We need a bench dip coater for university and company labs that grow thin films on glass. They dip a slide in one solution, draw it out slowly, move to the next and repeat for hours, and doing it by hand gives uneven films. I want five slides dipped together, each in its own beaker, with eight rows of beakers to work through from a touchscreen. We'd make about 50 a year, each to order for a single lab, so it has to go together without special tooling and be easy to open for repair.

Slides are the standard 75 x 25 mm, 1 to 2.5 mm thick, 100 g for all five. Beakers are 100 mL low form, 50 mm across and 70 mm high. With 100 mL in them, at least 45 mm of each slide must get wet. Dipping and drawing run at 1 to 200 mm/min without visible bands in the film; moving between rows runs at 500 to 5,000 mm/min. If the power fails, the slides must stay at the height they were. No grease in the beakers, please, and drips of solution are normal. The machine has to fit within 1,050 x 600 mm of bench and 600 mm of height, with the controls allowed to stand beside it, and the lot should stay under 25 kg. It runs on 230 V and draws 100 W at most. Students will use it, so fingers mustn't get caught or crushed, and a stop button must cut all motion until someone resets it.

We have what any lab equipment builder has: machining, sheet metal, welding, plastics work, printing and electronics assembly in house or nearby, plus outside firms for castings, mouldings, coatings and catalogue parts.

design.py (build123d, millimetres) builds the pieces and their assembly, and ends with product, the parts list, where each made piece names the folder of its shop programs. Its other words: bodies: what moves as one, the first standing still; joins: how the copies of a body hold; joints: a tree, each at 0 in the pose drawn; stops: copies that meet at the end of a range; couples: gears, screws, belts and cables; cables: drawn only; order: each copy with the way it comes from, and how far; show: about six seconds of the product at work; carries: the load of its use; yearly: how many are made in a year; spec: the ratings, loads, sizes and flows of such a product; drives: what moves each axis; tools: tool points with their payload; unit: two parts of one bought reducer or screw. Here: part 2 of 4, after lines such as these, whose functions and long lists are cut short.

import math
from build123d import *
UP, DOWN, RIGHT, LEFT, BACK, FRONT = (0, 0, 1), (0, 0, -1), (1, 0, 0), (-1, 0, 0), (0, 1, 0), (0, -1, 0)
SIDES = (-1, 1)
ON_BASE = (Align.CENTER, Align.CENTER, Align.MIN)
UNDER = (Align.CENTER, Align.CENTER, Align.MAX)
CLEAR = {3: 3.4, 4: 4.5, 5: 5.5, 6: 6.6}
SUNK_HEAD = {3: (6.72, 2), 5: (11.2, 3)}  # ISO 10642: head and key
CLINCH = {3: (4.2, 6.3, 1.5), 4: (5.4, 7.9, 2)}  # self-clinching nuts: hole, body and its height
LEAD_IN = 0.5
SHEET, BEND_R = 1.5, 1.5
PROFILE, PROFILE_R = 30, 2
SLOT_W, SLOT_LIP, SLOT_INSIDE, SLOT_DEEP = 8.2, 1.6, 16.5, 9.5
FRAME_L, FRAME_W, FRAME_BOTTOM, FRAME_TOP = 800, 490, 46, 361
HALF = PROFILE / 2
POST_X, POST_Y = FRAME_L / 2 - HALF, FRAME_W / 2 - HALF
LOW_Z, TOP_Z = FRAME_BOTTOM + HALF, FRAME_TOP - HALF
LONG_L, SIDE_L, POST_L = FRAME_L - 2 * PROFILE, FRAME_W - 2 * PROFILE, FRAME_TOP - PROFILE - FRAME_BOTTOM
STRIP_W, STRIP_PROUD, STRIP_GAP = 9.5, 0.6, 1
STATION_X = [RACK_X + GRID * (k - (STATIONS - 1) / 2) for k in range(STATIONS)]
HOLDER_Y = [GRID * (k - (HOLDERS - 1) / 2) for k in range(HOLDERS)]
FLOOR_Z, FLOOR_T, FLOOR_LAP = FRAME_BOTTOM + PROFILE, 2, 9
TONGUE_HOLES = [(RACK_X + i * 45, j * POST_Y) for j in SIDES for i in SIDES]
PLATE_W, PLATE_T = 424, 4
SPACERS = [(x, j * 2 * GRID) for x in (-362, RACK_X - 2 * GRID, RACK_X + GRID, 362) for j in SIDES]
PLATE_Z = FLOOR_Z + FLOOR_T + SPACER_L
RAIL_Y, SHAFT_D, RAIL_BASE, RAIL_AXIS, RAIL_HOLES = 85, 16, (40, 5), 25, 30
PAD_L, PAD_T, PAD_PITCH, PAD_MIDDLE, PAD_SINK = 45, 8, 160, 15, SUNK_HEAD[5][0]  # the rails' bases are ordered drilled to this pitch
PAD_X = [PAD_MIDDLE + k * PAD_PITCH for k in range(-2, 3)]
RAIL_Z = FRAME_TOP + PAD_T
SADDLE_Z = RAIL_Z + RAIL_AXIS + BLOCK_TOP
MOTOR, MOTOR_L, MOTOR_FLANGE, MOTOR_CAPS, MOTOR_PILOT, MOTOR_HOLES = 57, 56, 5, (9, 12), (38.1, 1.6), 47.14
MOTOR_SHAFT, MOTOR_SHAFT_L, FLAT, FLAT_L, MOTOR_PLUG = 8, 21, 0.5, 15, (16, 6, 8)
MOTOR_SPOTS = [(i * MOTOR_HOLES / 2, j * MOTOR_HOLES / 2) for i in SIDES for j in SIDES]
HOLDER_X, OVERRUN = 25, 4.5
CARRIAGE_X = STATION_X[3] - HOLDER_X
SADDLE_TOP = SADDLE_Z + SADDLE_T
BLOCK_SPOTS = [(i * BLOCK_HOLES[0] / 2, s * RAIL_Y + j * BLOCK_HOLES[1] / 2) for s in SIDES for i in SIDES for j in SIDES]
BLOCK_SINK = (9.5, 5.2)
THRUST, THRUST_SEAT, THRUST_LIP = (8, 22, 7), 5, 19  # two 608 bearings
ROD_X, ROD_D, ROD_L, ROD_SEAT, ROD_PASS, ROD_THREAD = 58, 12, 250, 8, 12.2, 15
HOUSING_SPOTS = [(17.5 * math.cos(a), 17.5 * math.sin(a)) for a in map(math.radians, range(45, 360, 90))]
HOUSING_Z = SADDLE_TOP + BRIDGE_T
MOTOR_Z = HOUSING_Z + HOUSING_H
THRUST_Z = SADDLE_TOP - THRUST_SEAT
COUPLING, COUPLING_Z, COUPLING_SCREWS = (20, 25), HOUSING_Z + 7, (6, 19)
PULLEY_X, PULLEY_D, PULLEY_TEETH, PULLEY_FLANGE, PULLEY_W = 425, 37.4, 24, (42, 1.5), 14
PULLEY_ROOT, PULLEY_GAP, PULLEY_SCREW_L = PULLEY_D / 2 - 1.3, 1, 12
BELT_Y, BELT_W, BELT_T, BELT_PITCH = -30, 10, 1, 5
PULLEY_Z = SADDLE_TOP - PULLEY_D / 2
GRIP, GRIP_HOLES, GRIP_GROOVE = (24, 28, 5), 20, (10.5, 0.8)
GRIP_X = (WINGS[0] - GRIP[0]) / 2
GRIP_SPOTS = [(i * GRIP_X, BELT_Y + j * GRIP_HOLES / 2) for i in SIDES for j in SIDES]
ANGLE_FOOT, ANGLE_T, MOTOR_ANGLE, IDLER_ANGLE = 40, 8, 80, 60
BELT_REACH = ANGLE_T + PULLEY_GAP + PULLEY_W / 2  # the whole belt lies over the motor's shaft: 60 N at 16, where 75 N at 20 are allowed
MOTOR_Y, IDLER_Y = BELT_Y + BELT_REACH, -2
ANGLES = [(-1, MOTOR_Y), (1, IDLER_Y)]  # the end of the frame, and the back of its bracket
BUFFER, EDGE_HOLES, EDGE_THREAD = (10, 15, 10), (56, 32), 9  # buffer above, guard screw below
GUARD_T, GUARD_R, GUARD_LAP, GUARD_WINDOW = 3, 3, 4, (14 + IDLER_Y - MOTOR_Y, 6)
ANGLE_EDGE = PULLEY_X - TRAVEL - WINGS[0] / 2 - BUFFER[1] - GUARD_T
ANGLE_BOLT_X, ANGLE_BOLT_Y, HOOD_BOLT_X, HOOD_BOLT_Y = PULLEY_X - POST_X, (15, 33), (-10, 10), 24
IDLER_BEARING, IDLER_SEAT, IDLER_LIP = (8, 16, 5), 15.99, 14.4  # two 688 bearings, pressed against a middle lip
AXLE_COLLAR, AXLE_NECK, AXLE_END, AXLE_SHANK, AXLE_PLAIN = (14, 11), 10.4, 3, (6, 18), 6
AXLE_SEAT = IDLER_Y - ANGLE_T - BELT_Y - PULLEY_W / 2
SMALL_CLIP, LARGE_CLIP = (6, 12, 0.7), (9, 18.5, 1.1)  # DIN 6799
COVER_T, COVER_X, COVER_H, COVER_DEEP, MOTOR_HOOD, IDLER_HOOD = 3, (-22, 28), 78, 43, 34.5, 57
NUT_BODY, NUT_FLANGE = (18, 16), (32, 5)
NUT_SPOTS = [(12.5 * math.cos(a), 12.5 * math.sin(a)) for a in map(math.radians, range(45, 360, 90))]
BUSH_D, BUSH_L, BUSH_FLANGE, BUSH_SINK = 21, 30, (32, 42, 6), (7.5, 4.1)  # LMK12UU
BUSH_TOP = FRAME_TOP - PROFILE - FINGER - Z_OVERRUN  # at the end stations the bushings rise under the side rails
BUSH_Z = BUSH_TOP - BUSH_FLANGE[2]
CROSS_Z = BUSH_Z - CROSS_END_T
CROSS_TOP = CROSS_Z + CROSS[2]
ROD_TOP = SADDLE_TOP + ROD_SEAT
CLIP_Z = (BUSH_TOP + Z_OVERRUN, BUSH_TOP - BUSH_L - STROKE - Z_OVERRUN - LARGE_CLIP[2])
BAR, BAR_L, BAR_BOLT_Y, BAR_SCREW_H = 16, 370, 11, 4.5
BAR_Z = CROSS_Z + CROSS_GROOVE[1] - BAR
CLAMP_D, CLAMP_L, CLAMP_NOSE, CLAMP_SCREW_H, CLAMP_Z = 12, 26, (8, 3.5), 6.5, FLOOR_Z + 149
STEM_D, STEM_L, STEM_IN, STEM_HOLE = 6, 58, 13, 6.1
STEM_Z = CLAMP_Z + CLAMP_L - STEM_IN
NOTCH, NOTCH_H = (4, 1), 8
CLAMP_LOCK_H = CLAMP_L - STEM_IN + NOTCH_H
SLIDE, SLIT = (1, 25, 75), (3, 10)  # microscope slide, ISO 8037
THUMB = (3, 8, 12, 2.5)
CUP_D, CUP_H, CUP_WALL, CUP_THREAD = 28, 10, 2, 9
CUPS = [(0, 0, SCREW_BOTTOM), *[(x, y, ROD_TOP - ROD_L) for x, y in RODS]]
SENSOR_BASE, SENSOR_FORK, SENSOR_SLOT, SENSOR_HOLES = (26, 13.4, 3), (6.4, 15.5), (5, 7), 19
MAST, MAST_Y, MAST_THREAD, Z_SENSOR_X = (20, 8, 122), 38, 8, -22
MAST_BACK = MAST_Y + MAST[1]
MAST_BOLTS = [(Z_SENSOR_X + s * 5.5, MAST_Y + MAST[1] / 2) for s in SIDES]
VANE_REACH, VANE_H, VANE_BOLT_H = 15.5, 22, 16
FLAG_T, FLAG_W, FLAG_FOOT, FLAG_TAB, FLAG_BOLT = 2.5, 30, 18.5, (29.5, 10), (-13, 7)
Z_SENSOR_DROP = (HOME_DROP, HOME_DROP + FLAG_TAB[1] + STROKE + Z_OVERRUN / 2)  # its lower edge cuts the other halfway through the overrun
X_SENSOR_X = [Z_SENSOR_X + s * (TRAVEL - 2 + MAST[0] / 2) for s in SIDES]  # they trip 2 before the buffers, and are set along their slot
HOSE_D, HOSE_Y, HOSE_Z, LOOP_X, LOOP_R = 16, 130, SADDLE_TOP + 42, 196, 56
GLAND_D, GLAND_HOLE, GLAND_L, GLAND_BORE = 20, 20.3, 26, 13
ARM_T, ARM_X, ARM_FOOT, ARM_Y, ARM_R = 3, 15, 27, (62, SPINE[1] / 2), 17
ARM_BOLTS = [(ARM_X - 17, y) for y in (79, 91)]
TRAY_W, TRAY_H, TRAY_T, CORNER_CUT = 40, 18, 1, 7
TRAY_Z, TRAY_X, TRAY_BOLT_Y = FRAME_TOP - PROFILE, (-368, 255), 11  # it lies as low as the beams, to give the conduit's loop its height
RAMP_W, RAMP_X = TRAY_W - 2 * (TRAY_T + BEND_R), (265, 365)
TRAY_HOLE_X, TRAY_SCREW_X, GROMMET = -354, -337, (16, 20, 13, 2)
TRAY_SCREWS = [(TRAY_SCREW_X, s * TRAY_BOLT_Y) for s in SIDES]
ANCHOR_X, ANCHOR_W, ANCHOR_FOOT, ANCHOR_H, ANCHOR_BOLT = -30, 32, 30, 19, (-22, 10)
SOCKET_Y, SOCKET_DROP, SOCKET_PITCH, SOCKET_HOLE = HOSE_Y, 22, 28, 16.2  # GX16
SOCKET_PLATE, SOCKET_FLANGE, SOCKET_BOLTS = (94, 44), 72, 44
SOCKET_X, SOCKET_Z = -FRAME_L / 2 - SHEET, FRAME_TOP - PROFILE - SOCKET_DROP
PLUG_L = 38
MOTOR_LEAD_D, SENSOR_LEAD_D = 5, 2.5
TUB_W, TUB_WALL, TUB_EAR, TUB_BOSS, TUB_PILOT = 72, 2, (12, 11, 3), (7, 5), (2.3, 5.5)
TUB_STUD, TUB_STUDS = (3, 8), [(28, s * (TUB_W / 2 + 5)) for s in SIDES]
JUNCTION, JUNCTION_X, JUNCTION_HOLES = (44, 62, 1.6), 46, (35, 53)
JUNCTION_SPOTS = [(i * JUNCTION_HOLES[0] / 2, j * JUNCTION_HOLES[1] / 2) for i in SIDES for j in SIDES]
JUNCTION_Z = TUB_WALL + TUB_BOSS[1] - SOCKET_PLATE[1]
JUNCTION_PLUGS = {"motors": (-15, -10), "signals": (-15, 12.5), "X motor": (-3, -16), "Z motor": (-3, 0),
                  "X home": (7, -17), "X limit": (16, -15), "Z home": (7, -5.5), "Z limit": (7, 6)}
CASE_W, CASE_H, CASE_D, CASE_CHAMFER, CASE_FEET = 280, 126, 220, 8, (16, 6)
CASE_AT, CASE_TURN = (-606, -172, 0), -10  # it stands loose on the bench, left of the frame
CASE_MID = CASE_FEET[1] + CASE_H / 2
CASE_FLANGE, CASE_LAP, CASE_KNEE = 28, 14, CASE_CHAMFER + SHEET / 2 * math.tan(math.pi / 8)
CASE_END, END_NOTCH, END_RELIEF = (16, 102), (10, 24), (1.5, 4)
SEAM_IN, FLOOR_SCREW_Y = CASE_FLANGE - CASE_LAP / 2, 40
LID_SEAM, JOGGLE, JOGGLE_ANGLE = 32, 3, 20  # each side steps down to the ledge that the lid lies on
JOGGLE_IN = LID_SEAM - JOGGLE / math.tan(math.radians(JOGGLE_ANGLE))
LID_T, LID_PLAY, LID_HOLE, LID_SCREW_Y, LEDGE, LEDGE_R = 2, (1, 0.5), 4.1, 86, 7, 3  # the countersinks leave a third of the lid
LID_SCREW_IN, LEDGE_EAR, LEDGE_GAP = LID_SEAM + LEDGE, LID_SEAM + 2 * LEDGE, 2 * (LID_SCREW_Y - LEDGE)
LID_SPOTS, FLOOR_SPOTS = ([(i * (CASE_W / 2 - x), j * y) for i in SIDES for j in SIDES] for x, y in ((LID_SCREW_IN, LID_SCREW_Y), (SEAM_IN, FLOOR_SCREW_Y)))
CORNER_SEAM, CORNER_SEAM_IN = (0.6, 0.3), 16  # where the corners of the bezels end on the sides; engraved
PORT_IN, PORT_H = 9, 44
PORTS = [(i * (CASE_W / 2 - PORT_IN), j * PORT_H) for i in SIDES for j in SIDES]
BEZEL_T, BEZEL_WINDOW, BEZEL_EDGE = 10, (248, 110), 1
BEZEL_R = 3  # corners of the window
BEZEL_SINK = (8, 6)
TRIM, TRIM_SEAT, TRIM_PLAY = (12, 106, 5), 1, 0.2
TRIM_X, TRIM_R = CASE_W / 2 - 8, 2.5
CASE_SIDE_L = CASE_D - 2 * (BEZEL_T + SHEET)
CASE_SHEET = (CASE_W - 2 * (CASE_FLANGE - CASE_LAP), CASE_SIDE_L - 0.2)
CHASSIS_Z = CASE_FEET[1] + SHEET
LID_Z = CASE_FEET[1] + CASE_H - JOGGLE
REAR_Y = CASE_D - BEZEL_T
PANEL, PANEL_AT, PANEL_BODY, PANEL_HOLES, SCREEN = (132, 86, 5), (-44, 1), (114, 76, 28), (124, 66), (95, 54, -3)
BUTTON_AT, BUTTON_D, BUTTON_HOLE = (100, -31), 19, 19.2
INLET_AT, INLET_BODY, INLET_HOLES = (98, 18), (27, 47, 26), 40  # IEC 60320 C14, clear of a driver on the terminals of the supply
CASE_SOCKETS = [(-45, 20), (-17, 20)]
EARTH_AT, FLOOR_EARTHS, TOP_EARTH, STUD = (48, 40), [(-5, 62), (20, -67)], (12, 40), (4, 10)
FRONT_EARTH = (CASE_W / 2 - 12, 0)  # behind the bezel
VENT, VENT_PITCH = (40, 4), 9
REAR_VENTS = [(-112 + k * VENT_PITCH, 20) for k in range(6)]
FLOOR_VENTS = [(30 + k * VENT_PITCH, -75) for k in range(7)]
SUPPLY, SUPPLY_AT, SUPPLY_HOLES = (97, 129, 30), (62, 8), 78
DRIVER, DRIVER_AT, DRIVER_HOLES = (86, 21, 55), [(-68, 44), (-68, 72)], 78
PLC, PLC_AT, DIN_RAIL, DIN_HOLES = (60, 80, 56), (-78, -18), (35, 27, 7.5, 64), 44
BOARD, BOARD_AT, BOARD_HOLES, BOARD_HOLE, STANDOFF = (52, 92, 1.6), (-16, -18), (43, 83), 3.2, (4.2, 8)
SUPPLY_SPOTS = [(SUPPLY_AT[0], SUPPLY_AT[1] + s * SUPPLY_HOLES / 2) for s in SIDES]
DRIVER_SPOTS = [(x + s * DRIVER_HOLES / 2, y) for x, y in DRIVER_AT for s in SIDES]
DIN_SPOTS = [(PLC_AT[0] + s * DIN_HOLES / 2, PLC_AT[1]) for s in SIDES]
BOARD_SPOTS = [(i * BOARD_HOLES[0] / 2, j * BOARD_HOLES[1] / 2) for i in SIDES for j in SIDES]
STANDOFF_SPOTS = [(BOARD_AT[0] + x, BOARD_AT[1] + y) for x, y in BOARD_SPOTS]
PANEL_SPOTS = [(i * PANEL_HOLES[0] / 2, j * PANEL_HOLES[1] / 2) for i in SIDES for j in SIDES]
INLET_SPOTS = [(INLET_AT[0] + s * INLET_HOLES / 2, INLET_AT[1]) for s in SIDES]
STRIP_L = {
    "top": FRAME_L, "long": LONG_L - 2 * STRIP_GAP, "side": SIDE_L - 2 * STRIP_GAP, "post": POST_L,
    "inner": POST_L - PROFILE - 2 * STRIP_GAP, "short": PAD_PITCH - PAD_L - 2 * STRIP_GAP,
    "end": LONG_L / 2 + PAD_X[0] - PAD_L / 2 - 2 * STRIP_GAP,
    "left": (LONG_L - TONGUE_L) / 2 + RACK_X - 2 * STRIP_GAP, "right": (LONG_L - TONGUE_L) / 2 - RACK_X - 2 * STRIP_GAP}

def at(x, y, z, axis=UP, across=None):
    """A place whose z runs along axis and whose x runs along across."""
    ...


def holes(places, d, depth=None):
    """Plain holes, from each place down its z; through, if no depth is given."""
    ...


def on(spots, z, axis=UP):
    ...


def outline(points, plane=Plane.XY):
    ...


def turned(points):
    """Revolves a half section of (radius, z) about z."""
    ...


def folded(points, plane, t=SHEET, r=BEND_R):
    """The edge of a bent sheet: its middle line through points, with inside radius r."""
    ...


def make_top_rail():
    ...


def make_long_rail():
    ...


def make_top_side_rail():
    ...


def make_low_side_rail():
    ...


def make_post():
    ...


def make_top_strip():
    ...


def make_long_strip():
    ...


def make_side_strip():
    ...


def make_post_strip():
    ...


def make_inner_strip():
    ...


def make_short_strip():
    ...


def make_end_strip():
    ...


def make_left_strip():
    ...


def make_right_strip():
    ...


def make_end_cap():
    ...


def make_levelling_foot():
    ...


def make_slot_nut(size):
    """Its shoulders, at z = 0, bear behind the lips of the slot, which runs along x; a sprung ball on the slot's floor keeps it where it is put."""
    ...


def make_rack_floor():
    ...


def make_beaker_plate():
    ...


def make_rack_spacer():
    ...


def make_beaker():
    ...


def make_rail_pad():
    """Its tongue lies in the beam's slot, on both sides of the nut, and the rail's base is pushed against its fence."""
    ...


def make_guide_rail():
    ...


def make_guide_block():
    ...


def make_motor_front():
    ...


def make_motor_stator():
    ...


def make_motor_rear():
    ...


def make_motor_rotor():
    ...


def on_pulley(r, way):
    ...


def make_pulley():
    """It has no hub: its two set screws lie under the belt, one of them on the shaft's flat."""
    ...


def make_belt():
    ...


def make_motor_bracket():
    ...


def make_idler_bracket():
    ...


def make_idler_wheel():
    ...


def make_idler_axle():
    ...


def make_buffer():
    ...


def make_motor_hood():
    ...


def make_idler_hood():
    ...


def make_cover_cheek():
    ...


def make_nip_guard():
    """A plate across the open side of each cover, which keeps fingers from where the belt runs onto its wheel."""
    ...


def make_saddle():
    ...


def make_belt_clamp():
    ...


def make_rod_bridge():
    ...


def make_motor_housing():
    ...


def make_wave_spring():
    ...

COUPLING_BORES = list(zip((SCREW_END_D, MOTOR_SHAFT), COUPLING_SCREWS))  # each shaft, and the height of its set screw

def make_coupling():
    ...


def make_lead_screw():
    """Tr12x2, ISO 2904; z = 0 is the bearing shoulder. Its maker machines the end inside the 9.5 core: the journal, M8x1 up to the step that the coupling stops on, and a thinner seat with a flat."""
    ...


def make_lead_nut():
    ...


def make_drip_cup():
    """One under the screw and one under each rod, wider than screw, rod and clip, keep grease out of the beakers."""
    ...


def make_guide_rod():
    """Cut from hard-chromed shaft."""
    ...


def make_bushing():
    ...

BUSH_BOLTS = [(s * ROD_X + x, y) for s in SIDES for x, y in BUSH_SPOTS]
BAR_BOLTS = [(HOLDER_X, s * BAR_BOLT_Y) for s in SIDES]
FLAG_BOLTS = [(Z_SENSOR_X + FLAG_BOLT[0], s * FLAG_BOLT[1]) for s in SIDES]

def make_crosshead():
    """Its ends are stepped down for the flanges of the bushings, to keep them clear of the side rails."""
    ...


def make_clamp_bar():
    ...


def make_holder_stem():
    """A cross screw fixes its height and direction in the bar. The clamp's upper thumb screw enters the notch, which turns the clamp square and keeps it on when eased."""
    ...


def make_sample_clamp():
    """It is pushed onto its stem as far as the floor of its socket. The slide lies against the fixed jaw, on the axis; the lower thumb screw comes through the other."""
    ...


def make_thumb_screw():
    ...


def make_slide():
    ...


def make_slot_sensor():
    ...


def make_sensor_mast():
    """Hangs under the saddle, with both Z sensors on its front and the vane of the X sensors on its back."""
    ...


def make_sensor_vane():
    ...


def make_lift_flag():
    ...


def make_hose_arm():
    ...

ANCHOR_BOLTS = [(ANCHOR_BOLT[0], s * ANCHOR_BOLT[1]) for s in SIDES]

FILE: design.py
def make_hose_anchor():
    with BuildPart() as anchor:
        extrude(folded([(-ANCHOR_FOOT, SHEET / 2), (-SHEET / 2, SHEET / 2), (-SHEET / 2, ANCHOR_H + ANCHOR_W / 2)], Plane.XZ), ANCHOR_W / 2, both=True)
        holes(ANCHOR_BOLTS, CLEAR[3])
        holes([at(0, 0, ANCHOR_H, RIGHT)], GLAND_HOLE)  # M20 gland
    return anchor.part


def make_hose_tray():
    """Its left end lies on the junction box. On the right its floor runs on as a ramp, which leads the conduit over the side rail."""
    y, middle, (left, right) = (TRAY_W - TRAY_T) / 2, TRAY_T / 2, TRAY_X
    ramp = [(right, middle), (RAMP_X[0], middle), (RAMP_X[1], PROFILE + middle), (FRAME_L / 2, PROFILE + middle)]
    with BuildPart() as tray:
        extrude(folded([(-y, TRAY_H), (-y, middle), (y, middle), (y, TRAY_H)], Plane.YZ.offset(left), TRAY_T), right - left, dir=RIGHT)
        with BuildSketch(Plane.XZ) as corners, Locations([(x, TRAY_H) for x in TRAY_X]):
            RegularPolygon(CORNER_CUT, 4)
        extrude(corners.sketch, TRAY_W, both=True, mode=Mode.SUBTRACT)
        extrude(folded(ramp, Plane.XZ, TRAY_T), RAMP_W / 2, both=True)
        holes([(POST_X, s * TRAY_BOLT_Y) for s in SIDES], CLEAR[5])
        holes(TRAY_SCREWS + [(ANCHOR_X + x, y) for x, y in ANCHOR_BOLTS], CLEAR[3])
        holes([(TRAY_HOLE_X, 0)], GROMMET[0])
    return tray.part


def make_grommet():
    """It lines the hole through the tray and the socket bracket."""
    waist, outside, bore, lip = GROMMET
    with BuildPart() as grommet:
        turned([(bore / 2, -SHEET - 2 * lip), (waist / 2 - 0.5, -SHEET - 2 * lip), (waist / 2 + 0.5, -SHEET), (waist / 2, -SHEET), (waist / 2, TRAY_T), (outside / 2, TRAY_T),
                (outside / 2, TRAY_T + lip), (bore / 2, TRAY_T + lip)])
    return grommet.part


def make_gland():
    with BuildPart() as gland:
        turned([(0, -9), (GLAND_D / 2, -9), (GLAND_D / 2, 0), (11.5, 0), (11.5, GLAND_L - 2), (10, GLAND_L), (0, GLAND_L)])
        with BuildSketch():
            RegularPolygon(12, 6, major_radius=False)
        extrude(amount=5)
        Hole(GLAND_BORE / 2)
        holes([(0, 0, GLAND_L)], HOSE_D + 0.4, 18)
    return gland.part


SOCKET_BOLT_X = -POST_X - SOCKET_X
SOCKET_FLANGE_HOLES = [
    ([(SOCKET_BOLT_X, s * SOCKET_BOLTS / 2) for s in SIDES], CLEAR[5]), ([(SOCKET_BOLT_X, 0)], STUD[0]), (TUB_STUDS, TUB_STUD[0]),
    ([(x - SOCKET_X, y) for x, y in TRAY_SCREWS], CLEAR[3]), ([(TRAY_HOLE_X - SOCKET_X, 0)], GROMMET[0])]
TUB_JACK = {name: (JUNCTION_X + x, y, JUNCTION_Z + JUNCTION[2]) for name, (x, y) in JUNCTION_PLUGS.items()}
TUB_WAYS = {"X motor": ((TUB_JACK["X motor"][0], -TUB_W / 2), FRONT, MOTOR_LEAD_D), "X home": ((TUB_JACK["X home"][0], -TUB_W / 2), FRONT, SENSOR_LEAD_D),
            "X limit": ((SOCKET_FLANGE, TUB_JACK["X limit"][1]), RIGHT, SENSOR_LEAD_D)}  # the notch's place, the way that it faces, and its size
TUB_BOSSES = [(JUNCTION_X + x, y) for x, y in JUNCTION_SPOTS]


def make_socket_bracket():
    with BuildPart() as bracket:
        extrude(folded([(SOCKET_FLANGE, -SHEET / 2), (SHEET / 2, -SHEET / 2), (SHEET / 2, -SOCKET_PLATE[1])], Plane.XZ), SOCKET_PLATE[0] / 2, both=True)
        for spots, d in SOCKET_FLANGE_HOLES:
            holes(spots, d, SHEET)
        holes([at(0, s * SOCKET_PITCH / 2, -SOCKET_DROP, LEFT) for s in SIDES], SOCKET_HOLE)
    return bracket.part


def make_junction_cover():
    """A tub that closes the socket bracket from below and carries the junction board. The notches in its rim grip the leads of the X axis."""
    length, depth, corner = SOCKET_FLANGE - SHEET, SOCKET_PLATE[1] - SHEET, (Align.MIN, Align.CENTER, Align.MAX)
    with BuildPart() as tub:
        with Locations((SHEET, 0, -SHEET)):
            Box(length, TUB_W, depth, align=corner)
            fillet(tub.edges().filter_by(Axis.Z).group_by(Axis.X)[-1], TUB_WALL)
            chamfer(tub.edges().filter_by(Axis.Y).group_by(Axis.X)[0].sort_by(Axis.Z)[-1], BEND_R)  # clears the bracket's bend
            Box(length - TUB_WALL, TUB_W - 2 * TUB_WALL, depth - TUB_WALL, align=corner, mode=Mode.SUBTRACT)
        with Locations([(x, math.copysign(TUB_W + TUB_EAR[1], y) / 2, -SHEET) for x, y in TUB_STUDS]):
            Box(*TUB_EAR, align=UNDER)
        holes(TUB_STUDS, CLEAR[3])
        with Locations(on(TUB_BOSSES, JUNCTION_Z)):
            Cylinder(TUB_BOSS[0] / 2, TUB_BOSS[1], align=UNDER)
        holes(on(TUB_BOSSES, JUNCTION_Z), *TUB_PILOT)
        for spot, way, d in TUB_WAYS.values():
            with Locations(at(*spot, -SHEET, way, UP)):
                Box(2 * d, d, TUB_WALL, align=UNDER, mode=Mode.SUBTRACT)
    return tub.part


def make_junction_board():
    with BuildPart() as board:
        Box(*JUNCTION, align=ON_BASE)
        holes(JUNCTION_SPOTS, BOARD_HOLE)
    return board.part


def make_socket():
    with BuildPart() as socket:
        turned([(0, -11), (5.5, -11), (5.5, -7), (8, -7), (8, 0), (9.5, 0), (9.5, 2), (8, 2), (8, 8), (6.3, 8), (6.3, 1), (0, 1)])
    return socket.part


def make_plug():
    with BuildPart() as plug:
        turned([(0, 1.5), (6.2, 1.5), (6.2, 8), (8, 8), (8, 3), (9.2, 3), (9.2, 13), (7.5, 13), (7.5, 26), (5.5, 30), (5.5, PLUG_L), (0, PLUG_L)])
        with Locations((0, 0, 34)):
            Box(17, 6, 6)  # cable clamp
    return plug.part


# ---------------------------------------------------------------- control box

def case_outline():
    with BuildSketch() as face:
        Rectangle(CASE_W, CASE_H)
        chamfer(face.vertices(), CASE_CHAMFER)
    return face.sketch


def make_case_side():
    """A folded channel: the lid lies on the ledge of its upper flange and the floor on its lower, and the panels are screwed to its two end flanges."""
    t, h, end, (wide, high) = SHEET, CASE_H / 2, CASE_SIDE_L / 2, CASE_END
    knee, root = CASE_KNEE, end - END_RELIEF[1]
    ledge = [(LEDGE_EAR, h - t / 2 - JOGGLE), (LID_SEAM, h - t / 2 - JOGGLE), (JOGGLE_IN, h - t / 2)]
    half = [(knee, h - t / 2), (t / 2, h - knee)]
    with BuildPart() as side:
        extrude(folded(ledge + half + [(x, -y) for x, y in half[::-1]] + [(CASE_FLANGE, t / 2 - h)], Plane.XY), end, both=True)
        with BuildSketch(Plane.XZ.offset(-h)), Locations((LEDGE_EAR, 0)):
            RectangleRounded(2 * LEDGE, LEDGE_GAP, LEDGE_R)  # the ledge is narrow between its two ears, to leave the terminals open
        extrude(amount=JOGGLE + t, mode=Mode.SUBTRACT)
        with Locations([at(LID_SEAM / 2, h, s * (end - CORNER_SEAM_IN), BACK) for s in SIDES]):
            Box(LID_SEAM, *CORNER_SEAM, align=UNDER, mode=Mode.SUBTRACT)
        for s in SIDES:
            with Locations(at(0, 0, s * end, (0, 0, s))):
                Box(2 * t, high + 2 * END_RELIEF[0], END_RELIEF[1], align=UNDER, mode=Mode.SUBTRACT)
            extrude(folded([(t / 2, s * root), (t / 2, s * (end - t / 2)), (wide, s * (end - t / 2))], Plane.XZ), high / 2, both=True)
        with Locations((wide, 0)):
            Box(*END_NOTCH, CASE_SIDE_L, align=(Align.MAX, Align.CENTER, Align.CENTER), mode=Mode.SUBTRACT)  # for the front panel's earth stud
        holes([(PORT_IN, s * PORT_H) for s in SIDES], CLINCH[4][0])
        holes([at(LID_SCREW_IN, h - JOGGLE, s * LID_SCREW_Y, BACK) for s in SIDES], CLINCH[3][0], t)
        holes([at(SEAM_IN, -h, s * FLOOR_SCREW_Y, FRONT) for s in SIDES], CLEAR[3], t)
        holes([at(0, 0, 0, LEFT)], STUD[0], t)
    return side.part


def make_bezel():
    with BuildPart() as bezel:
        extrude(case_outline(), BEZEL_T)
        chamfer(bezel.edges().group_by(Axis.Z)[-1], BEZEL_EDGE)
        with BuildSketch():
            RectangleRounded(*BEZEL_WINDOW, BEZEL_R)
        extrude(amount=BEZEL_T, mode=Mode.SUBTRACT)
        with BuildSketch(Plane.XY.offset(BEZEL_T)), Locations([(s * TRIM_X, 0) for s in SIDES]):
            RectangleRounded(TRIM[0] + 2 * TRIM_PLAY, TRIM[1] + 2 * TRIM_PLAY, TRIM_R)
        extrude(amount=-TRIM_SEAT, mode=Mode.SUBTRACT)
        holes(PORTS, CLEAR[4])
        holes(on(PORTS, BEZEL_T), *BEZEL_SINK)
    return bezel.part


def make_trim():
    with BuildPart() as trim:
        Box(*TRIM, align=ON_BASE)
        chamfer(trim.edges().group_by(Axis.Z)[-1].filter_by(Axis.X), 3)
        with BuildSketch():
            RectangleRounded(*TRIM[:2], TRIM_R)
        extrude(amount=TRIM[2], mode=Mode.INTERSECT)
    return trim.part


def make_case_top():
    """The lid goes on last and comes off first, by four flush screws from above."""
    with BuildPart() as top:
        Box(CASE_W - 2 * (LID_SEAM + LID_PLAY[0]), CASE_SIDE_L - 2 * LID_PLAY[1], LID_T, align=ON_BASE)
        with Locations(on(LID_SPOTS, LID_T)):
            CounterSinkHole(LID_HOLE / 2, SUNK_HEAD[3][0] / 2, counter_sink_angle=90)
        holes([TOP_EARTH], STUD[0])
    return top.part


def vents(spots):
    with BuildSketch() as slots:
        with Locations(spots):
            SlotOverall(*VENT, rotation=90)
    extrude(slots.sketch, SHEET, mode=Mode.SUBTRACT)


def make_case_floor():
    with BuildPart() as floor:
        Box(*CASE_SHEET, SHEET, align=ON_BASE)
        holes(SUPPLY_SPOTS + DRIVER_SPOTS + DIN_SPOTS, CLEAR[3])
        holes(STANDOFF_SPOTS, STANDOFF[0])
        holes(FLOOR_SPOTS, CLINCH[3][0])
        holes(FLOOR_EARTHS, STUD[0])
        vents(FLOOR_VENTS)
    return floor.part


def make_front_panel():
    with BuildPart() as panel:
        extrude(case_outline(), SHEET)
        holes(PORTS, CLEAR[4])
        holes([BUTTON_AT], BUTTON_HOLE)
        holes([FRONT_EARTH], STUD[0])
        holes([(PANEL_AT[0] + x, PANEL_AT[1] + y) for x, y in PANEL_SPOTS], CLEAR[3])
        with Locations(PANEL_AT):
            Box(PANEL_BODY[0] + 1, PANEL_BODY[1] + 1, SHEET, align=ON_BASE, mode=Mode.SUBTRACT)
    return panel.part


def make_rear_panel():
    with BuildPart() as panel:
        extrude(case_outline(), SHEET)
        holes(PORTS, CLEAR[4])
        holes(CASE_SOCKETS, SOCKET_HOLE)
        holes(INLET_SPOTS, CLEAR[3])
        holes([EARTH_AT], STUD[0])
        with Locations(INLET_AT):
            Box(INLET_BODY[0] + 0.5, INLET_BODY[1] + 0.5, SHEET, align=ON_BASE, mode=Mode.SUBTRACT)
        vents(REAR_VENTS)
    return panel.part


def make_touch_panel():
    with BuildPart() as panel:
        Box(*PANEL, align=ON_BASE)
        chamfer(panel.edges().group_by(Axis.Z)[-1], 1.5)
        Box(*PANEL_BODY, align=UNDER)
        with Locations((0, 0, PANEL[2])):
            Box(PANEL[0] - 18, PANEL[1] - 16, 0.6, align=UNDER, mode=Mode.SUBTRACT)
        with Locations((SCREEN[2], 0, PANEL[2])):
            Box(*SCREEN[:2], 2, align=UNDER, mode=Mode.SUBTRACT)
        holes([(51, y, PANEL[2]) for y in (-9, 0, 9)], 3, 1.5)  # status lamps
        holes(on(PANEL_SPOTS, 0, DOWN), 3, PANEL[2] - 1)
    return panel.part


def make_screen():
    with BuildPart() as screen:
        Box(*SCREEN[:2], 1, align=ON_BASE)
    return screen.part


def make_button():
    with BuildPart() as button:
        turned([(0, -34), (7, -34), (7, -14), (BUTTON_D / 2, -14), (BUTTON_D / 2, 0), (11.5, 0), (11.5, 1.2), (10.5, 2.2), (8.2, 2.2), (8.2, 1.2), (7.8, 1.2), (7.8, 4), (7, 4.8), (0, 4.8)])
    return button.part


def make_inlet():
    with BuildPart() as inlet:
        with BuildSketch():
            RectangleRounded(INLET_HOLES + 9, INLET_BODY[1] + 9, 4)
        extrude(amount=3)
        Box(*INLET_BODY, align=UNDER)
        with Locations((0, -12, 3)):
            Box(24, 17, 17, align=UNDER, mode=Mode.SUBTRACT)
        with Locations((0, 15, 3)):
            Box(19, 11, 3, align=ON_BASE)  # mains switch
        holes([(s * INLET_HOLES / 2, 0) for s in SIDES], CLEAR[3])
    return inlet.part


def make_supply():
    with BuildPart() as supply:
        Box(*SUPPLY, align=ON_BASE)
        with Locations((0, -SUPPLY[1] / 2, SUPPLY[2])):
            Box(70, 30, 10, align=UNDER, mode=Mode.SUBTRACT)  # shrouded terminals
        with Locations((0, 8, SUPPLY[2])), GridLocations(10, 0, 8, 1):
            Box(3, 90, 1, align=UNDER, mode=Mode.SUBTRACT)
        holes([at(0, s * SUPPLY_HOLES / 2, 0, DOWN) for s in SIDES], 3, 6)
    return supply.part


def make_driver():
    with BuildPart() as driver:
        Box(*DRIVER[:2], 3, align=ON_BASE)
        Box(DRIVER[0] - 20, DRIVER[1], DRIVER[2] - 8, align=ON_BASE)
        with GridLocations(32, 0, 2, 1):
            Box(28, 10, DRIVER[2], align=ON_BASE)  # signal plug and power plug
        holes([(s * DRIVER_HOLES / 2, 0) for s in SIDES], CLEAR[3])
    return driver.part


def make_mounting_rail():
    """EN 60715, 35 x 7.5."""
    wide, hat, high, length = DIN_RAIL
    half = [(hat / 2, 0), (hat / 2, high - 1), (wide / 2, high - 1), (wide / 2, high), (hat / 2 - 1, high), (hat / 2 - 1, 1)]
    with BuildPart() as rail:
        extrude(outline(half + [(-y, z) for y, z in half[::-1]], Plane.YZ), length / 2, both=True)
        holes([(s * DIN_HOLES / 2, 0) for s in SIDES], CLEAR[3])
    return rail.part


def make_plc():
    wide, hat, high, _ = DIN_RAIL
    with BuildPart() as plc:
        with Locations((0, 0, 4)):
            Box(*PLC, align=ON_BASE)
        Box(PLC[0], hat + 4, high, align=ON_BASE, mode=Mode.SUBTRACT)
        with Locations((0, 0, high)):
            Box(PLC[0], wide, 1, align=UNDER, mode=Mode.SUBTRACT)
            Box(PLC[0], hat - 2, 3, align=ON_BASE, mode=Mode.SUBTRACT)
        with Locations([(0, s * PLC[1] / 2, PLC[2] + 4) for s in SIDES]):
            Box(PLC[0], 28, 14, align=UNDER, mode=Mode.SUBTRACT)  # terminal rows
    return plc.part


def make_interface_board():
    with BuildPart() as board:
        Box(*BOARD, align=ON_BASE)
        holes(BOARD_SPOTS, BOARD_HOLE)
    return board.part


# ---------------------------------------------------------------- standard parts

CAP_HEAD = {3: (5.5, 2.5), 4: (7, 3), 5: (8.5, 4), 6: (10, 5)}
BUTTON_HEAD = {3: (5.7, 1.65, 2), 4: (7.6, 2.2, 2.5), 5: (9.5, 2.75, 3), 8: (14, 4.4, 5)}


def shank(size, length):
    tip = min(0.12 * size, 0.6)
    return [(0, -length), (size / 2 - tip, -length), (size / 2, tip - length)]


def key_socket(flats, top, depth):
    with BuildSketch(Plane.XY.offset(top)) as socket:
        RegularPolygon(flats / 2, 6, major_radius=False)
    extrude(socket.sketch, -depth, mode=Mode.SUBTRACT)


def make_cap_screw(size, length):
    d, key = CAP_HEAD[size]
    with BuildPart() as screw:
        turned(shank(size, length) + [(size / 2, 0), (d / 2, 0), (d / 2, 0.9 * size), (d / 2 - 0.08 * size, size), (0, size)])
        key_socket(key, size, 0.55 * size)
    return screw.part


def make_button_screw(size, length):
    d, h, key = BUTTON_HEAD[size]
    with BuildPart() as screw:
        with BuildSketch(Plane.XZ):
            with BuildLine():
                Polyline((0.22 * d, h), (0, h), *shank(size, length), (size / 2, 0), (d / 2, 0), (d / 2, 0.15 * h))
                ThreePointArc((d / 2, 0.15 * h), (0.38 * d, 0.67 * h), (0.22 * d, h))
            make_face()
        revolve(axis=Axis.Z)
        key_socket(key, h, 0.6 * h)
    return screw.part


def make_sunk_screw(size, length):
    d, key = SUNK_HEAD[size]
    with BuildPart() as screw:
        turned(shank(size, length) + [(size / 2, (size - d) / 2), (d / 2, 0), (0, 0)])
        key_socket(key, 0, 0.44 * size)
    return screw.part


def make_set_screw(length):
    with BuildPart() as screw:
        turned(shank(4, length) + [(2, 0), (0, 0)])
        key_socket(2, 0, 2.3)
    return screw.part


def make_nut(size, flats, height):
    with BuildPart() as nut:
        with BuildSketch():
            RegularPolygon(flats / 2, 6, major_radius=False)
        extrude(amount=height)
        edge = min(0.06 * flats, height / 4)
        revolve(outline([(size / 2, 0), (flats / 2, 0), (0.58 * flats, edge), (0.58 * flats, height - edge), (flats / 2, height), (size / 2, height)], Plane.XZ), Axis.Z, mode=Mode.INTERSECT)
    return nut.part


def make_ring(bore, outside, height):
    with BuildPart() as ring:
        Cylinder(outside / 2, height, align=ON_BASE)
        Hole(bore / 2)
    return ring.part


def make_clip(groove, outside, t):
    with BuildPart() as clip:
        Cylinder(outside / 2, t, align=ON_BASE)
        Hole(groove / 2)
        Box(outside, 0.84 * groove, t, align=(Align.MIN, Align.CENTER, Align.MIN), mode=Mode.SUBTRACT)
    return clip.part


def race(bearing):
    return bearing[0] + 0.32 * (bearing[1] - bearing[0])


def make_inner_ring(bearing):
    return make_ring(bearing[0], race(bearing), bearing[2])


def make_outer_ring(bearing):
    """With its balls and its two sunk shields."""
    bore, outside, width = bearing
    with BuildPart() as ring:
        Cylinder(outside / 2, width, align=ON_BASE)
        Hole(race(bearing) / 2 + 0.03)
        holes([at(0, 0, 0, DOWN), at(0, 0, width)], outside - 0.22 * (outside - bore), 0.2)
    return ring.part


def make_clinch_nut(size):
    hole, body, height = CLINCH[size]
    with BuildPart() as nut:
        turned([(size / 2, -0.9), (hole / 2, -0.9), (hole / 2, 0), (body / 2, 0), (body / 2, height), (size / 2, height)])
    return nut.part


def make_tapping_screw():
    with BuildPart() as screw:
        turned([(0, -6.5), (0.3, -6.5), (1.45, -4.2), (1.45, 0), (2.75, 0), (2.75, 1.4), (1.8, 2.4), (0, 2.4)])
        with Locations((0, 0, 2.4)), PolarLocations(0, 2, angular_range=180):
            Box(3, 0.7, 1.4, align=UNDER, mode=Mode.SUBTRACT)
    return screw.part


def make_stud(d, length):
    with BuildPart() as stud:
        turned([(0, 0), (d / 2, 0), (d / 2, length - LEAD_IN), (d / 2 - LEAD_IN, length), (0, length)])
    return stud.part


def make_case_foot():
    with BuildPart() as foot:
        Cone(0.42 * CASE_FEET[0], CASE_FEET[0] / 2, CASE_FEET[1], align=UNDER)
    return foot.part


# ---------------------------------------------------------------- places

CARRIAGE = Location((CARRIAGE_X, 0, 0))
CASE = Location(CASE_AT, (0, 0, CASE_TURN))
CHASSIS = CASE * Location((0, CASE_D / 2, 0))
FACE = CASE * at(0, BEZEL_T + SHEET, CASE_MID, FRONT)
REAR = CASE * at(0, REAR_Y, CASE_MID, FRONT)
X_MOTOR = at(-PULLEY_X, MOTOR_Y, PULLEY_Z, FRONT, DOWN)
Z_MOTOR = CARRIAGE * at(0, 0, MOTOR_Z, DOWN, LEFT)
PULLEY = X_MOTOR * Location((0, 0, BELT_REACH - PULLEY_W / 2))
AXLE = at(PULLEY_X, IDLER_Y - ANGLE_T, PULLEY_Z, FRONT)
IDLER_BEARINGS = [AXLE * at(0, 0, AXLE_SEAT + z) for z in (0, PULLEY_W - IDLER_BEARING[2])]
GUARD_X = PULLEY_X - ANGLE_EDGE - GUARD_T / 2
POSTS = [(i * POST_X, j * POST_Y) for j in SIDES for i in SIDES]
PADS = [(x, s * RAIL_Y) for s in SIDES for x in PAD_X]
ANGLE_BOLTS = [(s * POST_X, back - y) for s, back in ANGLES for y in ANGLE_BOLT_Y]
CHEEKS = [(-1, MOTOR_Y - COVER_DEEP, FRONT), (1, IDLER_Y - COVER_DEEP, FRONT), (1, IDLER_Y - COVER_DEEP + IDLER_HOOD, BACK)]
LEAD_NUT = CARRIAGE * at(0, 0, CROSS_TOP, DOWN)
SOCKET_BOLT_SPOTS = [(-POST_X, SOCKET_Y + s * SOCKET_BOLTS / 2) for s in SIDES]
TRAY_BOLTS = [(POST_X, HOSE_Y + s * TRAY_BOLT_Y) for s in SIDES]
TRAY = Location((0, HOSE_Y, TRAY_Z))
TUB = Location((SOCKET_X, SOCKET_Y, TOP_Z - HALF))
ANCHOR = TRAY * Location((ANCHOR_X, 0, TRAY_T))
SENSORS = [at(x, RAIL_Y - HALF, TOP_Z, FRONT, LEFT) for x in X_SENSOR_X] + [CARRIAGE * at(Z_SENSOR_X, MAST_Y, SADDLE_Z - drop, FRONT, DOWN) for drop in Z_SENSOR_DROP]
SENSOR_EARS = [sensor * Location((s * SENSOR_HOLES / 2, 0, 0)) for sensor in SENSORS for s in SIDES]
GLANDS = [CARRIAGE * at(ARM_X, HOSE_Y, HOSE_Z, RIGHT), ANCHOR * at(0, 0, ANCHOR_H, RIGHT)]
SOCKETS = [(at(SOCKET_X, SOCKET_Y + s * SOCKET_PITCH / 2, SOCKET_Z, LEFT), REAR * at(*spot, 0, DOWN)) for s, spot in zip(SIDES, CASE_SOCKETS)]
HOLDER = [(CARRIAGE_X + HOLDER_X, y) for y in HOLDER_Y]
CASE_SIDES = [CHASSIS * at(s * CASE_W / 2, 0, CASE_MID, (0, s, 0), (-s, 0, 0)) for s in SIDES]
CASE_ENDS = [FACE * at(0, 0, SHEET), REAR * at(0, 0, 0, DOWN)]
EARTHS = [  # the sheet, and where its stud stands
    ("Rear panel-1", REAR * at(*EARTH_AT, 0)), *[("Case floor-1", CHASSIS * at(*spot, CHASSIS_Z)) for spot in FLOOR_EARTHS],
    ("Case top-1", CHASSIS * at(*TOP_EARTH, LID_Z + LID_T, DOWN)), ("Front panel-1", FACE * at(*FRONT_EARTH, SHEET, DOWN)),
    *[(f"Case side-{k + 1}", side * at(0, 0, 0, RIGHT)) for k, side in enumerate(CASE_SIDES)], ("Socket bracket-1", TUB * at(SOCKET_BOLT_X, 0, 0, DOWN))]
EARTH_LANDS = [place * at(0, 0, LID_T if sheet == "Case top-1" else SHEET) for sheet, place in EARTHS]
BEHIND_SHEET = at(0, 0, -SHEET, DOWN)


def on_guards(height):
    return [at(s * (GUARD_X - GUARD_T / 2), back - ANGLE_T / 2, FRAME_TOP + height, (-s, 0, 0)) for s, back in ANGLES]


def strip_at(x, y, z, along, facing):
    return at(x, y, z, along, tuple(Vector(facing).cross(Vector(along))))


if __name__ == "__main__":
    top_rail, long_rail, top_side_rail, low_side_rail, post = make_top_rail(), make_long_rail(), make_top_side_rail(), make_low_side_rail(), make_post()

    top_strip, long_strip, side_strip, post_strip = make_top_strip(), make_long_strip(), make_side_strip(), make_post_strip()
    inner_strip, short_strip, end_strip, left_strip, right_strip = make_inner_strip(), make_short_strip(), make_end_strip(), make_left_strip(), make_right_strip()
    end_cap, foot, spacer, beaker, pad, guide_rail, guide_block = make_end_cap(), make_levelling_foot(), make_rack_spacer(), make_beaker(), make_rail_pad(), make_guide_rail(), make_guide_block()
    motor_front, motor_stator, motor_rear, motor_rotor = make_motor_front(), make_motor_stator(), make_motor_rear(), make_motor_rotor()
    guard, buffer, cheek, belt_clamp, rod, bushing = make_nip_guard(), make_buffer(), make_cover_cheek(), make_belt_clamp(), make_guide_rod(), make_bushing()
    stem, clamp, thumb_screw, slide, sensor, cup = make_holder_stem(), make_sample_clamp(), make_thumb_screw(), make_slide(), make_slot_sensor(), make_drip_cup()
    gland, socket, plug, case_side, bezel, trim, driver, case_foot = make_gland(), make_socket(), make_plug(), make_case_side(), make_bezel(), make_trim(), make_driver(), make_case_foot()
    cap = {size: make_cap_screw(*size) for size in ((3, 8), (3, 10), (3, 12), (4, 10), (4, 12), (4, 16), (4, 25), (4, 30), (4, 35), (5, 10), (5, 12), (5, 16), (6, 16))}
    button = {size: make_button_screw(*size) for size in ((3, 5), (3, 6), (3, 8), (3, 10), (4, 10), (4, 12), (5, 8), (8, 20))}
    pad_screw, lid_screw, tapping_screw, short_set_screw, long_set_screw = make_sunk_screw(5, 16), make_sunk_screw(3, 8), make_tapping_screw(), make_set_screw(6), make_set_screw(PULLEY_SCREW_L)
    slot_nut, small_slot_nut, lock_washer, stud, small_stud = make_slot_nut(5), make_slot_nut(3), make_ring(4.3, 8, 0.8), make_stud(*STUD), make_stud(*TUB_STUD)
    nut_3, nut_4, nut_8, clinch_3, clinch_4 = make_nut(3, 5.5, 2.4), make_nut(4, 7, 3.2), make_nut(8, 13, 6.8), make_clinch_nut(3), make_clinch_nut(4)
    gland_nut, socket_nut, rod_clip, standoff = make_nut(GLAND_D, 24, 5), make_nut(16, 19, 3), make_clip(*LARGE_CLIP), make_ring(3, *STANDOFF)
    thrust_inner, thrust_outer, idler_inner, idler_outer = make_inner_ring(THRUST), make_outer_ring(THRUST), make_inner_ring(IDLER_BEARING), make_outer_ring(IDLER_BEARING)
    assembly = Compound(children=[
        *[at(0, s * POST_Y, TOP_Z, RIGHT) * top_rail for s in SIDES],  # Top rail
        *[at(0, s * y, z, RIGHT) * long_rail for y, z in ((POST_Y, LOW_Z), (RAIL_Y, TOP_Z)) for s in SIDES],  # Long rail
        *[at(s * POST_X, 0, TOP_Z, BACK) * top_side_rail for s in SIDES],  # Top side rail
        *[at(s * POST_X, 0, LOW_Z, BACK) * low_side_rail for s in SIDES],  # Low side rail
        *[at(x, y, FRAME_BOTTOM + POST_L / 2) * post for x, y in POSTS],  # Post
        *[at(i * (LONG_L / 2 + SLOT_LIP), j * y, z, (i, 0, 0)) * button[8, 20] for y, z in ((POST_Y, LOW_Z), (RAIL_Y, TOP_Z)) for j in SIDES for i in SIDES],  # Frame screw
        *[at(i * POST_X, j * (SIDE_L / 2 + SLOT_LIP), z, (0, j, 0)) * button[8, 20] for z in (LOW_Z, TOP_Z) for i in SIDES for j in SIDES],  # Frame screw
        *[at(x, y, FRAME_BOTTOM + POST_L + SLOT_LIP) * button[8, 20] for x, y in POSTS],  # Frame screw
        *[at(i * FRAME_L / 2, j * POST_Y, TOP_Z, (i, 0, 0)) * end_cap for j in SIDES for i in SIDES],  # End cap
        *[at(x, y, 0) * foot for x, y in POSTS],  # Levelling foot
        *[at(x, y, FRAME_BOTTOM, DOWN) * nut_8 for x, y in POSTS],  # Foot nut
        *[strip_at(0, s * FRAME_W / 2, TOP_Z, RIGHT, (0, s, 0)) * top_strip for s in SIDES],  # Top strip
        *[strip_at(0, s * (y + HALF), z, RIGHT, (0, s, 0)) * long_strip for y, z in ((POST_Y, LOW_Z), (RAIL_Y, TOP_Z)) for s in SIDES],  # Long strip
        *[strip_at(s * FRAME_L / 2, 0, z, BACK, (s, 0, 0)) * side_strip for z in (LOW_Z, TOP_Z) for s in SIDES],  # Side strip
        *[strip_at(s * POST_X, 0, FLOOR_Z, BACK, UP) * side_strip for s in SIDES],  # Side strip
        strip_at(sum(X_SENSOR_X) / 2, RAIL_Y, TOP_Z - HALF, RIGHT, DOWN) * side_strip,  # Side strip-7
        *[strip_at(x, y / POST_Y * FRAME_W / 2, FRAME_BOTTOM + POST_L / 2, UP, (0, y / POST_Y, 0)) * post_strip for x, y in POSTS],  # Post strip
        *[strip_at(x / POST_X * FRAME_L / 2, y, FRAME_BOTTOM + POST_L / 2, UP, (x / POST_X, 0, 0)) * post_strip for x, y in POSTS],  # Post strip
        *[strip_at(x / POST_X * LONG_L / 2, y, (LOW_Z + TOP_Z) / 2, UP, (-x / POST_X, 0, 0)) * inner_strip for x, y in POSTS],  # Inner strip
        *[strip_at(x + PAD_PITCH / 2, s * RAIL_Y, FRAME_TOP, RIGHT, UP) * short_strip for s in SIDES for x in PAD_X[:-1]],  # Short strip
        *[strip_at(i * LONG_L / 2, j * (RAIL_Y + POST_Y) / 2, TOP_Z, BACK, (-i, 0, 0)) * short_strip for i in SIDES for j in SIDES],  # Short strip
        strip_at(POST_X, -(RAIL_Y + POST_Y) / 2, FRAME_TOP, BACK, UP) * short_strip,  # Short strip-13
        *[strip_at((STRIP_L["end"] - LONG_L) / 2 + STRIP_GAP, s * RAIL_Y, FRAME_TOP, RIGHT, UP) * end_strip for s in SIDES],  # End strip
        *[strip_at((STRIP_L["left"] - LONG_L) / 2 + STRIP_GAP, s * POST_Y, FLOOR_Z, RIGHT, UP) * left_strip for s in SIDES],  # Left strip
        *[strip_at((LONG_L - STRIP_L["right"]) / 2 - STRIP_GAP, s * POST_Y, FLOOR_Z, RIGHT, UP) * right_strip for s in SIDES],  # Right strip
        *[place * slot_nut for place in on(TONGUE_HOLES, FLOOR_Z - SLOT_LIP) + on(PADS, FRAME_TOP - SLOT_LIP)],  # Slot nut
        *[at(x, y, FRAME_TOP - SLOT_LIP, UP, BACK) * slot_nut for x, y in ANGLE_BOLTS + TRAY_BOLTS],  # Slot nut
        *[at(x, y, TOP_Z - HALF + SLOT_LIP, DOWN, BACK) * slot_nut for x, y in SOCKET_BOLT_SPOTS],  # Slot nut
        *[ear * at(0, 0, -SLOT_LIP) * small_slot_nut for ear in SENSOR_EARS[:4]],  # Small slot nut

        at(0, 0, FLOOR_Z) * make_rack_floor(),  # Rack floor-1
        *[place * cap[5, 10] for place in on(TONGUE_HOLES, FLOOR_Z + FLOOR_T)],  # Floor screw
        *[place * spacer for place in on(SPACERS, FLOOR_Z + FLOOR_T)],  # Rack spacer
        at(0, 0, PLATE_Z) * make_beaker_plate(),  # Beaker plate-1
        *[place * button[4, 12] for place in on(SPACERS, FLOOR_Z, DOWN) + on(SPACERS, PLATE_Z + PLATE_T)],  # Spacer screw
        *[at(x, y, FLOOR_Z + FLOOR_T) * beaker for x in STATION_X for y in HOLDER_Y],  # Beaker

        *[place * pad for place in on(PADS, FRAME_TOP)],  # Rail pad
        *[place * pad_screw for place in on(PADS, RAIL_Z)],  # Pad screw
        *[at(0, s * RAIL_Y, RAIL_Z) * guide_rail for s in SIDES],  # Guide rail
        *[at(x, y + s * RAIL_HOLES / 2, RAIL_Z + RAIL_BASE[1]) * cap[5, 12] for x, y in PADS for s in SIDES],  # Rail screw
        *[at(CARRIAGE_X, s * RAIL_Y, RAIL_Z + RAIL_AXIS, UP, (-s, 0, 0)) * guide_block for s in SIDES],  # Guide block
        at(-PULLEY_X, MOTOR_Y, FRAME_TOP, UP, LEFT) * make_motor_bracket(),  # Motor bracket-1
        at(PULLEY_X, IDLER_Y, FRAME_TOP, UP, LEFT) * make_idler_bracket(),  # Idler bracket-1
        *[place * cap[5, 16] for place in on(ANGLE_BOLTS, FRAME_TOP + ANGLE_T)],  # Bracket screw
        *[at(s * GUARD_X + GUARD_T / 2, back, FRAME_TOP, LEFT, FRONT) * guard for s, back in ANGLES],  # Nip guard
        *[place * buffer for place in on_guards(EDGE_HOLES[0])],  # Buffer
        *[place * button[4, 10] for place in on_guards(EDGE_HOLES[1])],  # Guard screw
        *[place * motor_front for place in (X_MOTOR, Z_MOTOR)],  # Motor front
        *[place * motor_stator for place in (X_MOTOR, Z_MOTOR)],  # Motor stator
        *[place * motor_rear for place in (X_MOTOR, Z_MOTOR)],  # Motor rear
        *[place * motor_rotor for place in (X_MOTOR, Z_MOTOR)],  # Motor rotor
        *[motor * place * cap[4, 12] for motor in (X_MOTOR, Z_MOTOR) for place in on(MOTOR_SPOTS, -MOTOR_FLANGE, DOWN)],  # Motor screw
        PULLEY * make_pulley(),  # Pulley-1
        PULLEY * on_pulley(MOTOR_SHAFT / 2 - FLAT + PULLEY_SCREW_L, BACK) * long_set_screw,  # Pulley screw-1
        PULLEY * on_pulley(MOTOR_SHAFT / 2 + PULLEY_SCREW_L, LEFT) * long_set_screw,  # Pulley screw-2
        AXLE * make_idler_axle(),  # Idler axle-1
        AXLE * at(0, 0, -ANGLE_T, DOWN) * make_ring(6.4, 12, 1.6),  # Axle washer-1
        AXLE * at(0, 0, -ANGLE_T - 1.6, DOWN) * make_nut(6, 10, 5.2),  # Axle nut-1
        AXLE * at(-AXLE_SHANK[0] / 2 - 35, 0, -ANGLE_T / 2, LEFT) * cap[4, 35],  # Jack screw-1
        *[place * idler_inner for place in IDLER_BEARINGS],  # Idler inner ring
        *[place * idler_outer for place in IDLER_BEARINGS],  # Idler outer ring
        AXLE * at(0, 0, AXLE_SEAT) * make_idler_wheel(),  # Idler wheel-1
        AXLE * at(0, 0, AXLE_SEAT + PULLEY_W) * make_clip(*SMALL_CLIP),  # Idler clip-1
        at(0, BELT_Y, PULLEY_Z) * make_belt(),  # Belt-1
        at(-PULLEY_X, MOTOR_Y - COVER_DEEP + MOTOR_HOOD, FRAME_TOP, UP, LEFT) * make_motor_hood(),  # Motor hood-1
        at(PULLEY_X, IDLER_Y - COVER_DEEP, FRAME_TOP) * make_idler_hood(),  # Idler hood-1
        *[at(s * PULLEY_X, y, FRAME_TOP - COVER_T + COVER_H / 2, way, (s, 0, 0)) * cheek for s, y, way in CHEEKS],  # Cover cheek
        *[at(s * PULLEY_X + x, back - HOOD_BOLT_Y, FRAME_TOP - COVER_T, DOWN) * button[3, 10] for s, back in ANGLES for x in HOOD_BOLT_X],  # Hood screw

        CARRIAGE * at(0, 0, SADDLE_Z) * make_saddle(),  # Saddle-1
        *[CARRIAGE * place * cap[5, 12] for place in on(BLOCK_SPOTS, SADDLE_TOP - BLOCK_SINK[1])],  # Block screw
        *[CARRIAGE * at(s * GRIP_X, BELT_Y, SADDLE_TOP) * belt_clamp for s in SIDES],  # Belt clamp
        *[CARRIAGE * place * cap[4, 12] for place in on(GRIP_SPOTS, SADDLE_TOP + GRIP[2])],  # Belt screw
        CARRIAGE * at(0, 0, SADDLE_TOP) * make_rod_bridge(),  # Rod bridge-1
        CARRIAGE * at(0, 0, HOUSING_Z) * make_motor_housing(),  # Motor housing-1
        *[CARRIAGE * place * cap[4, 30] for place in on(HOUSING_SPOTS, SADDLE_Z, DOWN)],  # Housing screw
        *[CARRIAGE * at(0, 0, THRUST_Z + k * THRUST[2]) * thrust_inner for k in range(2)],  # Screw inner ring
        *[CARRIAGE * at(0, 0, THRUST_Z + k * THRUST[2]) * thrust_outer for k in range(2)],  # Screw outer ring
        CARRIAGE * at(0, 0, THRUST_Z + 2 * THRUST[2]) * make_wave_spring(),  # Wave spring-1
        CARRIAGE * at(0, 0, THRUST_Z) * make_lead_screw(),  # Lead screw-1
        CARRIAGE * at(0, 0, THRUST_Z + 2 * THRUST[2]) * make_nut(8, 13, 4),  # Lock nut-1
        CARRIAGE * at(0, 0, COUPLING_Z) * make_coupling(),  # Coupling-1
        *[CARRIAGE * at(0, d / 2 - FLAT + 6, COUPLING_Z + z, BACK) * short_set_screw for d, z in COUPLING_BORES],  # Coupling screw
        *[CARRIAGE * at(*spot) * cup for spot in CUPS],  # Drip cup
        *[CARRIAGE * at(x, y, z - CUP_WALL, DOWN) * button[4, 10] for x, y, z in CUPS],  # Cup screw
        *[CARRIAGE * at(s * ROD_X, 0, ROD_TOP) * rod for s in SIDES],  # Guide rod
        *[CARRIAGE * at(s * ROD_X, 0, HOUSING_Z) * cap[6, 16] for s in SIDES],  # Rod screw
        *[CARRIAGE * at(s * ROD_X, 0, z, UP, BACK) * rod_clip for z in CLIP_Z for s in SIDES],  # Rod clip

        CARRIAGE * at(0, 0, CROSS_Z) * make_crosshead(),  # Crosshead-1
        LEAD_NUT * make_lead_nut(),  # Lead nut-1
        *[LEAD_NUT * place * cap[3, 12] for place in on(NUT_SPOTS, -NUT_FLANGE[1], DOWN)],  # Nut screw
        *[CARRIAGE * at(s * ROD_X, 0, BUSH_Z) * bushing for s in SIDES],  # Bushing
        *[CARRIAGE * place * cap[4, 10] for place in on(BUSH_BOLTS, BUSH_TOP - BUSH_SINK[1])],  # Bushing screw
        CARRIAGE * at(Z_SENSOR_X, 0, CROSS_TOP) * make_lift_flag(),  # Lift flag-1
        *[CARRIAGE * place * cap[3, 8] for place in on(FLAG_BOLTS, CROSS_TOP + FLAG_T)],  # Flag screw
        CARRIAGE * at(HOLDER_X, 0, BAR_Z) * make_clamp_bar(),  # Clamp bar-1
        *[CARRIAGE * place * cap[4, 25] for place in on(BAR_BOLTS, BAR_Z, DOWN)],  # Bar screw
        *[place * stem for place in on(HOLDER, STEM_Z)],  # Holder stem
        *[at(x + BAR / 2, y, BAR_Z + BAR_SCREW_H, RIGHT) * cap[3, 10] for x, y in HOLDER],  # Stem screw
        *[place * clamp for place in on(HOLDER, CLAMP_Z)],  # Sample clamp
        *[at(x, y - STEM_D / 2 + NOTCH[1] - THUMB[1], CLAMP_Z + CLAMP_LOCK_H, FRONT) * thumb_screw for x, y in HOLDER],  # Thumb screw
        *[at(x + SLIDE[0] / 2 + THUMB[1], y, CLAMP_Z + CLAMP_SCREW_H, RIGHT) * thumb_screw for x, y in HOLDER],  # Thumb screw
        *[place * slide for place in on(HOLDER, CLAMP_Z + SLIT[1])],  # Slide

        CARRIAGE * at(Z_SENSOR_X, MAST_Y, SADDLE_Z) * make_sensor_mast(),  # Sensor mast-1
        *[CARRIAGE * place * cap[4, 16] for place in on(MAST_BOLTS, SADDLE_TOP)],  # Mast screw
        CARRIAGE * at(Z_SENSOR_X, MAST_BACK, TOP_Z) * make_sensor_vane(),  # Sensor vane-1
        *[CARRIAGE * at(x, MAST_BACK + SHEET, TOP_Z + VANE_BOLT_H, BACK) * button[3, 6] for x, _ in MAST_BOLTS],  # Vane screw
        *[place * sensor for place in SENSORS],  # Slot sensor
        *[ear * at(0, 0, SENSOR_BASE[2]) * cap[3, 8] for ear in SENSOR_EARS],  # Sensor screw
        CARRIAGE * at(0, 0, SADDLE_TOP) * make_hose_arm(),  # Hose arm-1
        *[CARRIAGE * place * button[4, 10] for place in on(ARM_BOLTS, SADDLE_TOP + ARM_T)],  # Arm screw
        TRAY * make_hose_tray(),  # Hose tray-1
        *[TRAY * place * button[3, 6] for place in on(TRAY_SCREWS, TRAY_T)],  # Tray screw
        *[TRAY * place * nut_3 for place in on(TRAY_SCREWS, -SHEET, DOWN)],  # Tray nut
        *[place * button[5, 8] for place in on(TRAY_BOLTS, FRAME_TOP + TRAY_T) + on(SOCKET_BOLT_SPOTS, TOP_Z - HALF - SHEET, DOWN)],  # Sheet screw
        TRAY * at(TRAY_HOLE_X, 0, 0) * make_grommet(),  # Grommet-1
        ANCHOR * make_hose_anchor(),  # Hose anchor-1
        *[ANCHOR * place * button[3, 6] for place in on(ANCHOR_BOLTS, SHEET)],  # Anchor screw
        *[ANCHOR * place * nut_3 for place in on(ANCHOR_BOLTS, -TRAY_T, DOWN)],  # Anchor nut
        *[place * gland for place in GLANDS],  # Gland
        *[place * at(0, 0, -t, DOWN) * gland_nut for place, t in zip(GLANDS, (ARM_T, SHEET))],  # Gland nut
        TUB * make_socket_bracket(),  # Socket bracket-1
        TUB * make_junction_cover(),  # Junction cover-1
        *[TUB * place * small_stud for place in on(TUB_STUDS, 0, DOWN)],  # Cover stud
        *[TUB * place * nut_3 for place in on(TUB_STUDS, -SHEET - TUB_EAR[2], DOWN)],  # Cover nut
        TUB * at(JUNCTION_X, 0, JUNCTION_Z) * make_junction_board(),  # Junction board-1
        *[TUB * place * tapping_screw for place in on(TUB_BOSSES, JUNCTION_Z + JUNCTION[2])],  # Junction screw
        *[place * socket for place in SOCKETS[0]],  # Motor socket
        *[place * socket for place in SOCKETS[1]],  # Signal socket
        *[place * BEHIND_SHEET * socket_nut for pair in SOCKETS for place in pair],  # Socket nut
        *[place * plug for place in SOCKETS[0]],  # Motor plug
        *[place * plug for place in SOCKETS[1]],  # Signal plug

        *[place * case_side for place in CASE_SIDES],  # Case side
        CHASSIS * at(0, 0, CHASSIS_Z) * make_case_floor(),  # Case floor-1
